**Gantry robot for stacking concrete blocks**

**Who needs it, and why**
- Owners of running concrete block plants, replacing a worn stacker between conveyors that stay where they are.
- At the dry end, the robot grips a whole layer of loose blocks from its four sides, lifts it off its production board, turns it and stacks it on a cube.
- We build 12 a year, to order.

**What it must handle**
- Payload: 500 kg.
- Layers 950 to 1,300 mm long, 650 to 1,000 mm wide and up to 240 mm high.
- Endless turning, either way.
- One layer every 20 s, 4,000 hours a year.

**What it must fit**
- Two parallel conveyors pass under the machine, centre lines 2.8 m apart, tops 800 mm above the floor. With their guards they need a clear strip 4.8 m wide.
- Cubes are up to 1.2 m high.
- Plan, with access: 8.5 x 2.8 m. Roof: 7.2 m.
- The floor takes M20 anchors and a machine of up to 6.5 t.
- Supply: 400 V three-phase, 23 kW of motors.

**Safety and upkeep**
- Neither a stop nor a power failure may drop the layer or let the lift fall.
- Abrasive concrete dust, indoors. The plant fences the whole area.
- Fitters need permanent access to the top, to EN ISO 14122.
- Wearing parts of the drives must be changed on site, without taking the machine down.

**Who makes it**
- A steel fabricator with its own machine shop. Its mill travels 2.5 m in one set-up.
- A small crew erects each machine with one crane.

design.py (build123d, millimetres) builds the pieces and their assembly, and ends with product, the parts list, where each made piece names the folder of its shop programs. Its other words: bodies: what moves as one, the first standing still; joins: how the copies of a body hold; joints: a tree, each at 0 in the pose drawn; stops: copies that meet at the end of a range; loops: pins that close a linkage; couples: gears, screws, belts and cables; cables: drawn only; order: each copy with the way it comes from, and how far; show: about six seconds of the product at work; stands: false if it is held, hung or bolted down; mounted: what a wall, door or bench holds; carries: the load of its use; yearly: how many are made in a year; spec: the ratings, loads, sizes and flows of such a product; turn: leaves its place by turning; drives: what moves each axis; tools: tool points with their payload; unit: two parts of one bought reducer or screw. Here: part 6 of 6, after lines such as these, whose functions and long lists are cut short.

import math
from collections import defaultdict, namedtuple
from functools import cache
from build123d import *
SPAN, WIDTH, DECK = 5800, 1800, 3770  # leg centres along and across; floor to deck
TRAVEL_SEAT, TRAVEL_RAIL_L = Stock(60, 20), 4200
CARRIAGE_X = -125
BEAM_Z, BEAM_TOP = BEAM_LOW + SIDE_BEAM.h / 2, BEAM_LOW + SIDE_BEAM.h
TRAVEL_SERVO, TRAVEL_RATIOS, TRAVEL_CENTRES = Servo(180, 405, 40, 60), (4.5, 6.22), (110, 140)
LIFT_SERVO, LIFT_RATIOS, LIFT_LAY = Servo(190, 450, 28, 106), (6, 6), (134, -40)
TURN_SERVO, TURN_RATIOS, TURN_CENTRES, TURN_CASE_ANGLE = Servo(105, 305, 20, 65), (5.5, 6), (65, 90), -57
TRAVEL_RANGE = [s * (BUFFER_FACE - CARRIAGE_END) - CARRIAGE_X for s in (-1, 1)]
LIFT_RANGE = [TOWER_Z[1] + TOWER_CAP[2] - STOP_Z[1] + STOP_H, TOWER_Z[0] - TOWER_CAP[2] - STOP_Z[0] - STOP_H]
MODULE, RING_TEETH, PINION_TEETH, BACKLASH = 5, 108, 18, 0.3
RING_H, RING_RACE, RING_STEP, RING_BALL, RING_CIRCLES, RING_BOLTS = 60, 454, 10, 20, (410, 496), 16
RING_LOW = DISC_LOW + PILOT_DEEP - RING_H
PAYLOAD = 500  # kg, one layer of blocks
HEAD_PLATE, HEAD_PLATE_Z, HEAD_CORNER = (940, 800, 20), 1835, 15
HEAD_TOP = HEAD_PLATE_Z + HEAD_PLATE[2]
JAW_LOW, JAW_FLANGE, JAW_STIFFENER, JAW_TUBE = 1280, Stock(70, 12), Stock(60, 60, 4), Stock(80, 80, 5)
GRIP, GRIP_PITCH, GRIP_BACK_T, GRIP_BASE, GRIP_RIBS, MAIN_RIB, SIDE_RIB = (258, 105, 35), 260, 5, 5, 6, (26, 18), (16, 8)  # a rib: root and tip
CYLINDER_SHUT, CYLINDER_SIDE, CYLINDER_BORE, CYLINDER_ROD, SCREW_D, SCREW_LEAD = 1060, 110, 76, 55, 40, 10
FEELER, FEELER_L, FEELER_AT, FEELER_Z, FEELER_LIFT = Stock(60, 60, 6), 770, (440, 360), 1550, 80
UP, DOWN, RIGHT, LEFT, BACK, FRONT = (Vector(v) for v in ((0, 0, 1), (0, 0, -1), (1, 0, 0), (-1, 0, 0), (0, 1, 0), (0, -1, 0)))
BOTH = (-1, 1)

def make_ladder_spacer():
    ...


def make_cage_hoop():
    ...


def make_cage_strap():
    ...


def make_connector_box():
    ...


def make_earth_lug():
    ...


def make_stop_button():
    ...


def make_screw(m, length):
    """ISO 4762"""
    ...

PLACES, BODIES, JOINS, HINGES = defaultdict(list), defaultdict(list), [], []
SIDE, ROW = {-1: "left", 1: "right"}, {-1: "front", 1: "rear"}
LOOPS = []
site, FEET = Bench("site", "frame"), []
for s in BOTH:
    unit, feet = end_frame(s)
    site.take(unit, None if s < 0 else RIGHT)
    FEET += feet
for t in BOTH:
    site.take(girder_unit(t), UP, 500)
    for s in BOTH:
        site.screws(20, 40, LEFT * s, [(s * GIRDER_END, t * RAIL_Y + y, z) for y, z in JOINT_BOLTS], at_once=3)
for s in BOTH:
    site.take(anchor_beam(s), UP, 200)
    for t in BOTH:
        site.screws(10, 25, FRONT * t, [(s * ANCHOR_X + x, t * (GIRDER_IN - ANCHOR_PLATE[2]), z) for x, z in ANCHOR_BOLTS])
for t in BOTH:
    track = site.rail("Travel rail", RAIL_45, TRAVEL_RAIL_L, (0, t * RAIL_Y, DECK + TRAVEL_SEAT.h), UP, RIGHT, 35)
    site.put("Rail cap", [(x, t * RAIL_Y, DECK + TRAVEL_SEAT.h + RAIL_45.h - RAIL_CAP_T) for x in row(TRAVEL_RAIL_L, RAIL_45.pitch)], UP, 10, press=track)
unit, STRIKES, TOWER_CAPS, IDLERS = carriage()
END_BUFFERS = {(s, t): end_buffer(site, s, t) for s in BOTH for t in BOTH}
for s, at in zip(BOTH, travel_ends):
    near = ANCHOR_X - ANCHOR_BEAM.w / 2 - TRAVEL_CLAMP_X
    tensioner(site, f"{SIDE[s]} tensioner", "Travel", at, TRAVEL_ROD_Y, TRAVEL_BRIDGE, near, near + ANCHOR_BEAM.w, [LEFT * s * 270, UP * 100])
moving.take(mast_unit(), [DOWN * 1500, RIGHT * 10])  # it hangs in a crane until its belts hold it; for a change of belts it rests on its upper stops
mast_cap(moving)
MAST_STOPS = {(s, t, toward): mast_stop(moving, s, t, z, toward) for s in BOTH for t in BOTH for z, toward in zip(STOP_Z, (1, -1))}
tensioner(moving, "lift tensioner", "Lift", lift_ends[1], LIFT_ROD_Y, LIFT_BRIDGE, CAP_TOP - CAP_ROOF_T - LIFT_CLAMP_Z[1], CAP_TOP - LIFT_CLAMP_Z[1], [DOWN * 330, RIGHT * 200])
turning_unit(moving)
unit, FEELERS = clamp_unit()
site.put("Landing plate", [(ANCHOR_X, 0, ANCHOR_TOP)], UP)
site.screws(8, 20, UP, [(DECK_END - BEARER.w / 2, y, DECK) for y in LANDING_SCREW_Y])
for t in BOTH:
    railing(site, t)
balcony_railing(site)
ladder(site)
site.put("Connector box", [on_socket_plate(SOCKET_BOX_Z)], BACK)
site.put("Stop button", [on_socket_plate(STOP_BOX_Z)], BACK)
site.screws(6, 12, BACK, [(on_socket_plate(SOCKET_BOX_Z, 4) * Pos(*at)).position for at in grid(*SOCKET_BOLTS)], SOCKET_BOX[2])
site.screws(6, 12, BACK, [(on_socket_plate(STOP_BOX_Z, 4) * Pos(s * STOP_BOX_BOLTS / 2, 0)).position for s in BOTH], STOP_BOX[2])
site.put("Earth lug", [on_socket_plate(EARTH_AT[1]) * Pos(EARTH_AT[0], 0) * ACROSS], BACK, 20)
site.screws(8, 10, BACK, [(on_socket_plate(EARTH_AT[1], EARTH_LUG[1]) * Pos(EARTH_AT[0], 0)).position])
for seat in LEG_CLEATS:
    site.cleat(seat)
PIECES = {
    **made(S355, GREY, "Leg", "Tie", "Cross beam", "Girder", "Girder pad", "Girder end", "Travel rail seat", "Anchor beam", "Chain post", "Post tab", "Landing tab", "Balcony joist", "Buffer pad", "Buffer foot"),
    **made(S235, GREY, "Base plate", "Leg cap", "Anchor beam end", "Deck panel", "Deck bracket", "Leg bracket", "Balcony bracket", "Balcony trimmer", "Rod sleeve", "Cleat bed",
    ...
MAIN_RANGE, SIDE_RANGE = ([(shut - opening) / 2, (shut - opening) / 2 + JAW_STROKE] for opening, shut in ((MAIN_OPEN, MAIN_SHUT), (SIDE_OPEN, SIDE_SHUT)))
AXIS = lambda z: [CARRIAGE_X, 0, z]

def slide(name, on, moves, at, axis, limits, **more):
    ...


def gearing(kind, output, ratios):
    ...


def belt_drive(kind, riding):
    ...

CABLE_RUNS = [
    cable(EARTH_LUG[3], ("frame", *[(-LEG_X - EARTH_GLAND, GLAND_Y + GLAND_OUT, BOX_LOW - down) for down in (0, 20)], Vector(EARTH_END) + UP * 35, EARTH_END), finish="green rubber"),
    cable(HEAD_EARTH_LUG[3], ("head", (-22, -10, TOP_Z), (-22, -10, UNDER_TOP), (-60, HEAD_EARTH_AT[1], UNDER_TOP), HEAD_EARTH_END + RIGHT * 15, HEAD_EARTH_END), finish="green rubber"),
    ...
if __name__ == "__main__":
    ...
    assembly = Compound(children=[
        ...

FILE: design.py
        *[at * make_cage_hoop() for at in PLACES["Cage hoop"]],  # Cage hoop
        *[at * make_cage_strap() for at in PLACES["Cage strap"]],  # Cage strap

        *[at * make_ladder_spacer() for at in PLACES["Ladder spacer"]],  # Ladder spacer
        *[at * make_screw(10, 70) for at in PLACES["Screw M10x70"]],  # Screw M10x70
        *[at * make_screw(10, 150) for at in PLACES["Screw M10x150"]],  # Screw M10x150
        *[at * make_connector_box() for at in PLACES["Connector box"]],  # Connector box
        *[at * make_stop_button() for at in PLACES["Stop button"]],  # Stop button
        *[at * make_earth_lug() for at in PLACES["Earth lug"]],  # Earth lug
        *[at * make_screw(8, 10) for at in PLACES["Screw M8x10"]],  # Screw M8x10
    ])

product = {
    "name": "Block plant gantry stacking robot",
    "yearly": 12,
    "pieces": PIECES,
    "bodies": dict(BODIES),
    "joins": JOINS,
    "joints": [
        slide("travel", "frame", "carriage", AXIS(DECK + TRAVEL_SEAT.h), RIGHT, TRAVEL_RANGE),
        slide("lift", "carriage", "mast", AXIS(BEAM_Z), UP, LIFT_RANGE),
        {"name": "turn", "type": "hinge", "on": "mast", "moves": "head", "at": AXIS(RING_LOW + RING_H / 2), "axis": [0, 0, 1]},
        slide("main jaws", "head", "left jaw", AXIS(HEAD_TOP), LEFT, MAIN_RANGE),
        slide("right jaw", "head", "right jaw", AXIS(HEAD_TOP), RIGHT, MAIN_RANGE),
        slide("side jaws", "head", "front jaw", AXIS(HEAD_PLATE_Z), FRONT, SIDE_RANGE),
        slide("rear jaw", "head", "rear jaw", AXIS(HEAD_PLATE_Z), BACK, SIDE_RANGE),
        *[slide(f"{SIDE[s]} feeler", "head", f"{SIDE[s]} feeler", [CARRIAGE_X + s * FEELER_AT[0], -FEELER_AT[1], HEAD_TOP], UP, [0, FEELER_LIFT], holds_by="load") for s in BOTH],
        *HINGES,
    ],
    "loops": LOOPS,
    "couples": [
        *belt_drive("Travel", (1, 3)), *gearing("Travel", "travel shaft", TRAVEL_RATIOS),
        *belt_drive("Lift", (1, 4)), *gearing("Lift", "lift shaft", LIFT_RATIOS),
        {"follows": "pinion", "drive": "turn", "ratio": -RING_TEETH / PINION_TEETH, "between": ["Pinion-1", "Slewing outer ring-1"]}, *gearing("Turn", "pinion", TURN_RATIOS),
        *[{"follows": f"{kind} screw", "drive": f"{kind} jaws", "ratio": -2 * 360 / SCREW_LEAD, "between": [f"Ball screw-{k}", f"Cylinder rod-{k}"], "unit": True} for k, kind in ((1, "side"), (2, "main"))],
    ],
    "stops": [
        *[{"joint": "travel", "at": end, "between": [STRIKES[s, -1], END_BUFFERS[s, -1]]} for s, end in zip(BOTH, TRAVEL_RANGE)],
        *[{"joint": "lift", "at": end, "between": [MAST_STOPS[1, -1, toward], TOWER_CAPS[1, -1, -toward]]} for toward, end in zip(BOTH, LIFT_RANGE)],
        *[{"joint": f"{kind} jaws", "at": end, "between": [f"Servo cylinder-{k}", f"Cylinder rod-{k}"]} for k, kind, ends in ((1, "side", SIDE_RANGE), (2, "main", MAIN_RANGE)) for end in ends],
        *[{"joint": name, "at": end, "between": [copy, guide]} for name, (collar, bar, guide) in FEELERS.items() for end, copy in ((0, collar), (FEELER_LIFT, bar))],
    ],
    "drives": [  # each peak is the limit set in its servo drive, which the belts and keys bear
        {"joint": "travel", "by": ["Travel stator-1", "Travel rotor-1"], "rated": 3700, "peak": 9000, "speed": 1400, "brake": True},  # 17.5 N m x 28 at 95 %
        {"joint": "lift", "by": ["Lift stator-1", "Lift rotor-1"], "rated": 19000, "peak": 27000, "speed": 540, "brake": True},  # 70 N m x 36 at 95 %
        {"joint": "turn", "by": ["Turn stator-1", "Turn rotor-1"], "rated": 1250, "peak": 2400, "speed": 90, "brake": True},  # 7 N m x 198 at 90 %
        {"joint": "main jaws", "by": ["Servo cylinder-2", "Cylinder rod-2"], "rated": 10000, "peak": 12000, "speed": 80, "brake": True},  # force and speed of each jaw
        {"joint": "side jaws", "by": ["Servo cylinder-1", "Cylinder rod-1"], "rated": 10000, "peak": 12000, "speed": 80, "brake": True},
    ],
    "tools": [{"on": "Head plate-1", "at": AXIS(JAW_LOW + GRIP[1] / 2), "payload_kg": PAYLOAD}],
    "carries": [{"on": ["Main jaw plate-1", "Main jaw plate-2"], "newtons": round(9.81 * PAYLOAD)}],
    "order": site.steps,
    # Supply: 400 V three-phase, 63 A, and 24 V, 10 A, from a control cabinet of its own, which holds the five servo drives, each behind its circuit breaker, the PLC and the safety controller.
    # Lift motor: 22 A, 32 A at its peak, on a 45 A drive, cable 4 x 4 mm2. Travel motor: 25 A drive, 4 x 2.5. Turn and jaw motors: a 12 A drive each, 4 x 1.5.
    # Each motor's hybrid cable also carries its 24 V brake (an output of its drive, 2 A at most) and its absolute encoder; the jaws' pass the slip ring.
    # The cables of the mast end in plugs at the carriage's plug box, so those of either chain are changed alone; the encoders' data crosses the slip ring on its shielded pairs.
    # Limit switches (two channels each, off over a cam or if a wire breaks) and the two belt switches (off if a belt goes slack): the plug box, then "carriage signals", 12 x 0.34 mm2, to the safety controller.
    # Feeler switches and layer sensor: the sensor board (24 V, fused at 0.5 A), then "head signals" through the slip ring to the PLC.
    # Stop button: two channels to the safety controller. Stop category 1: the drives brake their axes and hold them until the brakes have closed, and only then lose their torque.
    # The jaws' brakes close at the set grip, before the lift starts, and stay closed until the layer is set down, so neither a stop nor a loss of power lets it go.
    # Earth: a lead of 16 mm2 from the connector box to a screw on bare metal of the frame, and one of 6 mm2 from the slip ring's earth track to another on the top plate;
    # carriage, mast and jaws by the earth core of the motor that each carries.
    # The sensor board's lamps are for finding faults, with the lid off.
    # Pulleys, belts and pinion run open: the plant's fence round the whole machine, whose gates cut the drives, is left out
    "cables": CABLE_RUNS,
    "show": [
        {"move": {"travel": -1300, "main jaws": 200, "side jaws": 110}, "seconds": 1.2},
        {"move": {"lift": -520}, "seconds": 0.7},
        {"move": {"main jaws": -20, "side jaws": -30}, "seconds": 0.6},
        {"move": {"lift": 700}, "seconds": 1},
        {"move": {"travel": 1400, "turn": 90}, "seconds": 1.8},
        {"move": {"lift": 250}, "seconds": 0.6},
        {"move": {"main jaws": 120, "side jaws": 80}, "seconds": 0.5},
        {"move": {"lift": 900}, "seconds": 0.6},
    ],
    "stands": False,
    "mounted": FEET,  # by six M20 anchors each, which come with the foundation
    "spec": {"grams": 5900000, "volts": 400, "watts": 23000},
}
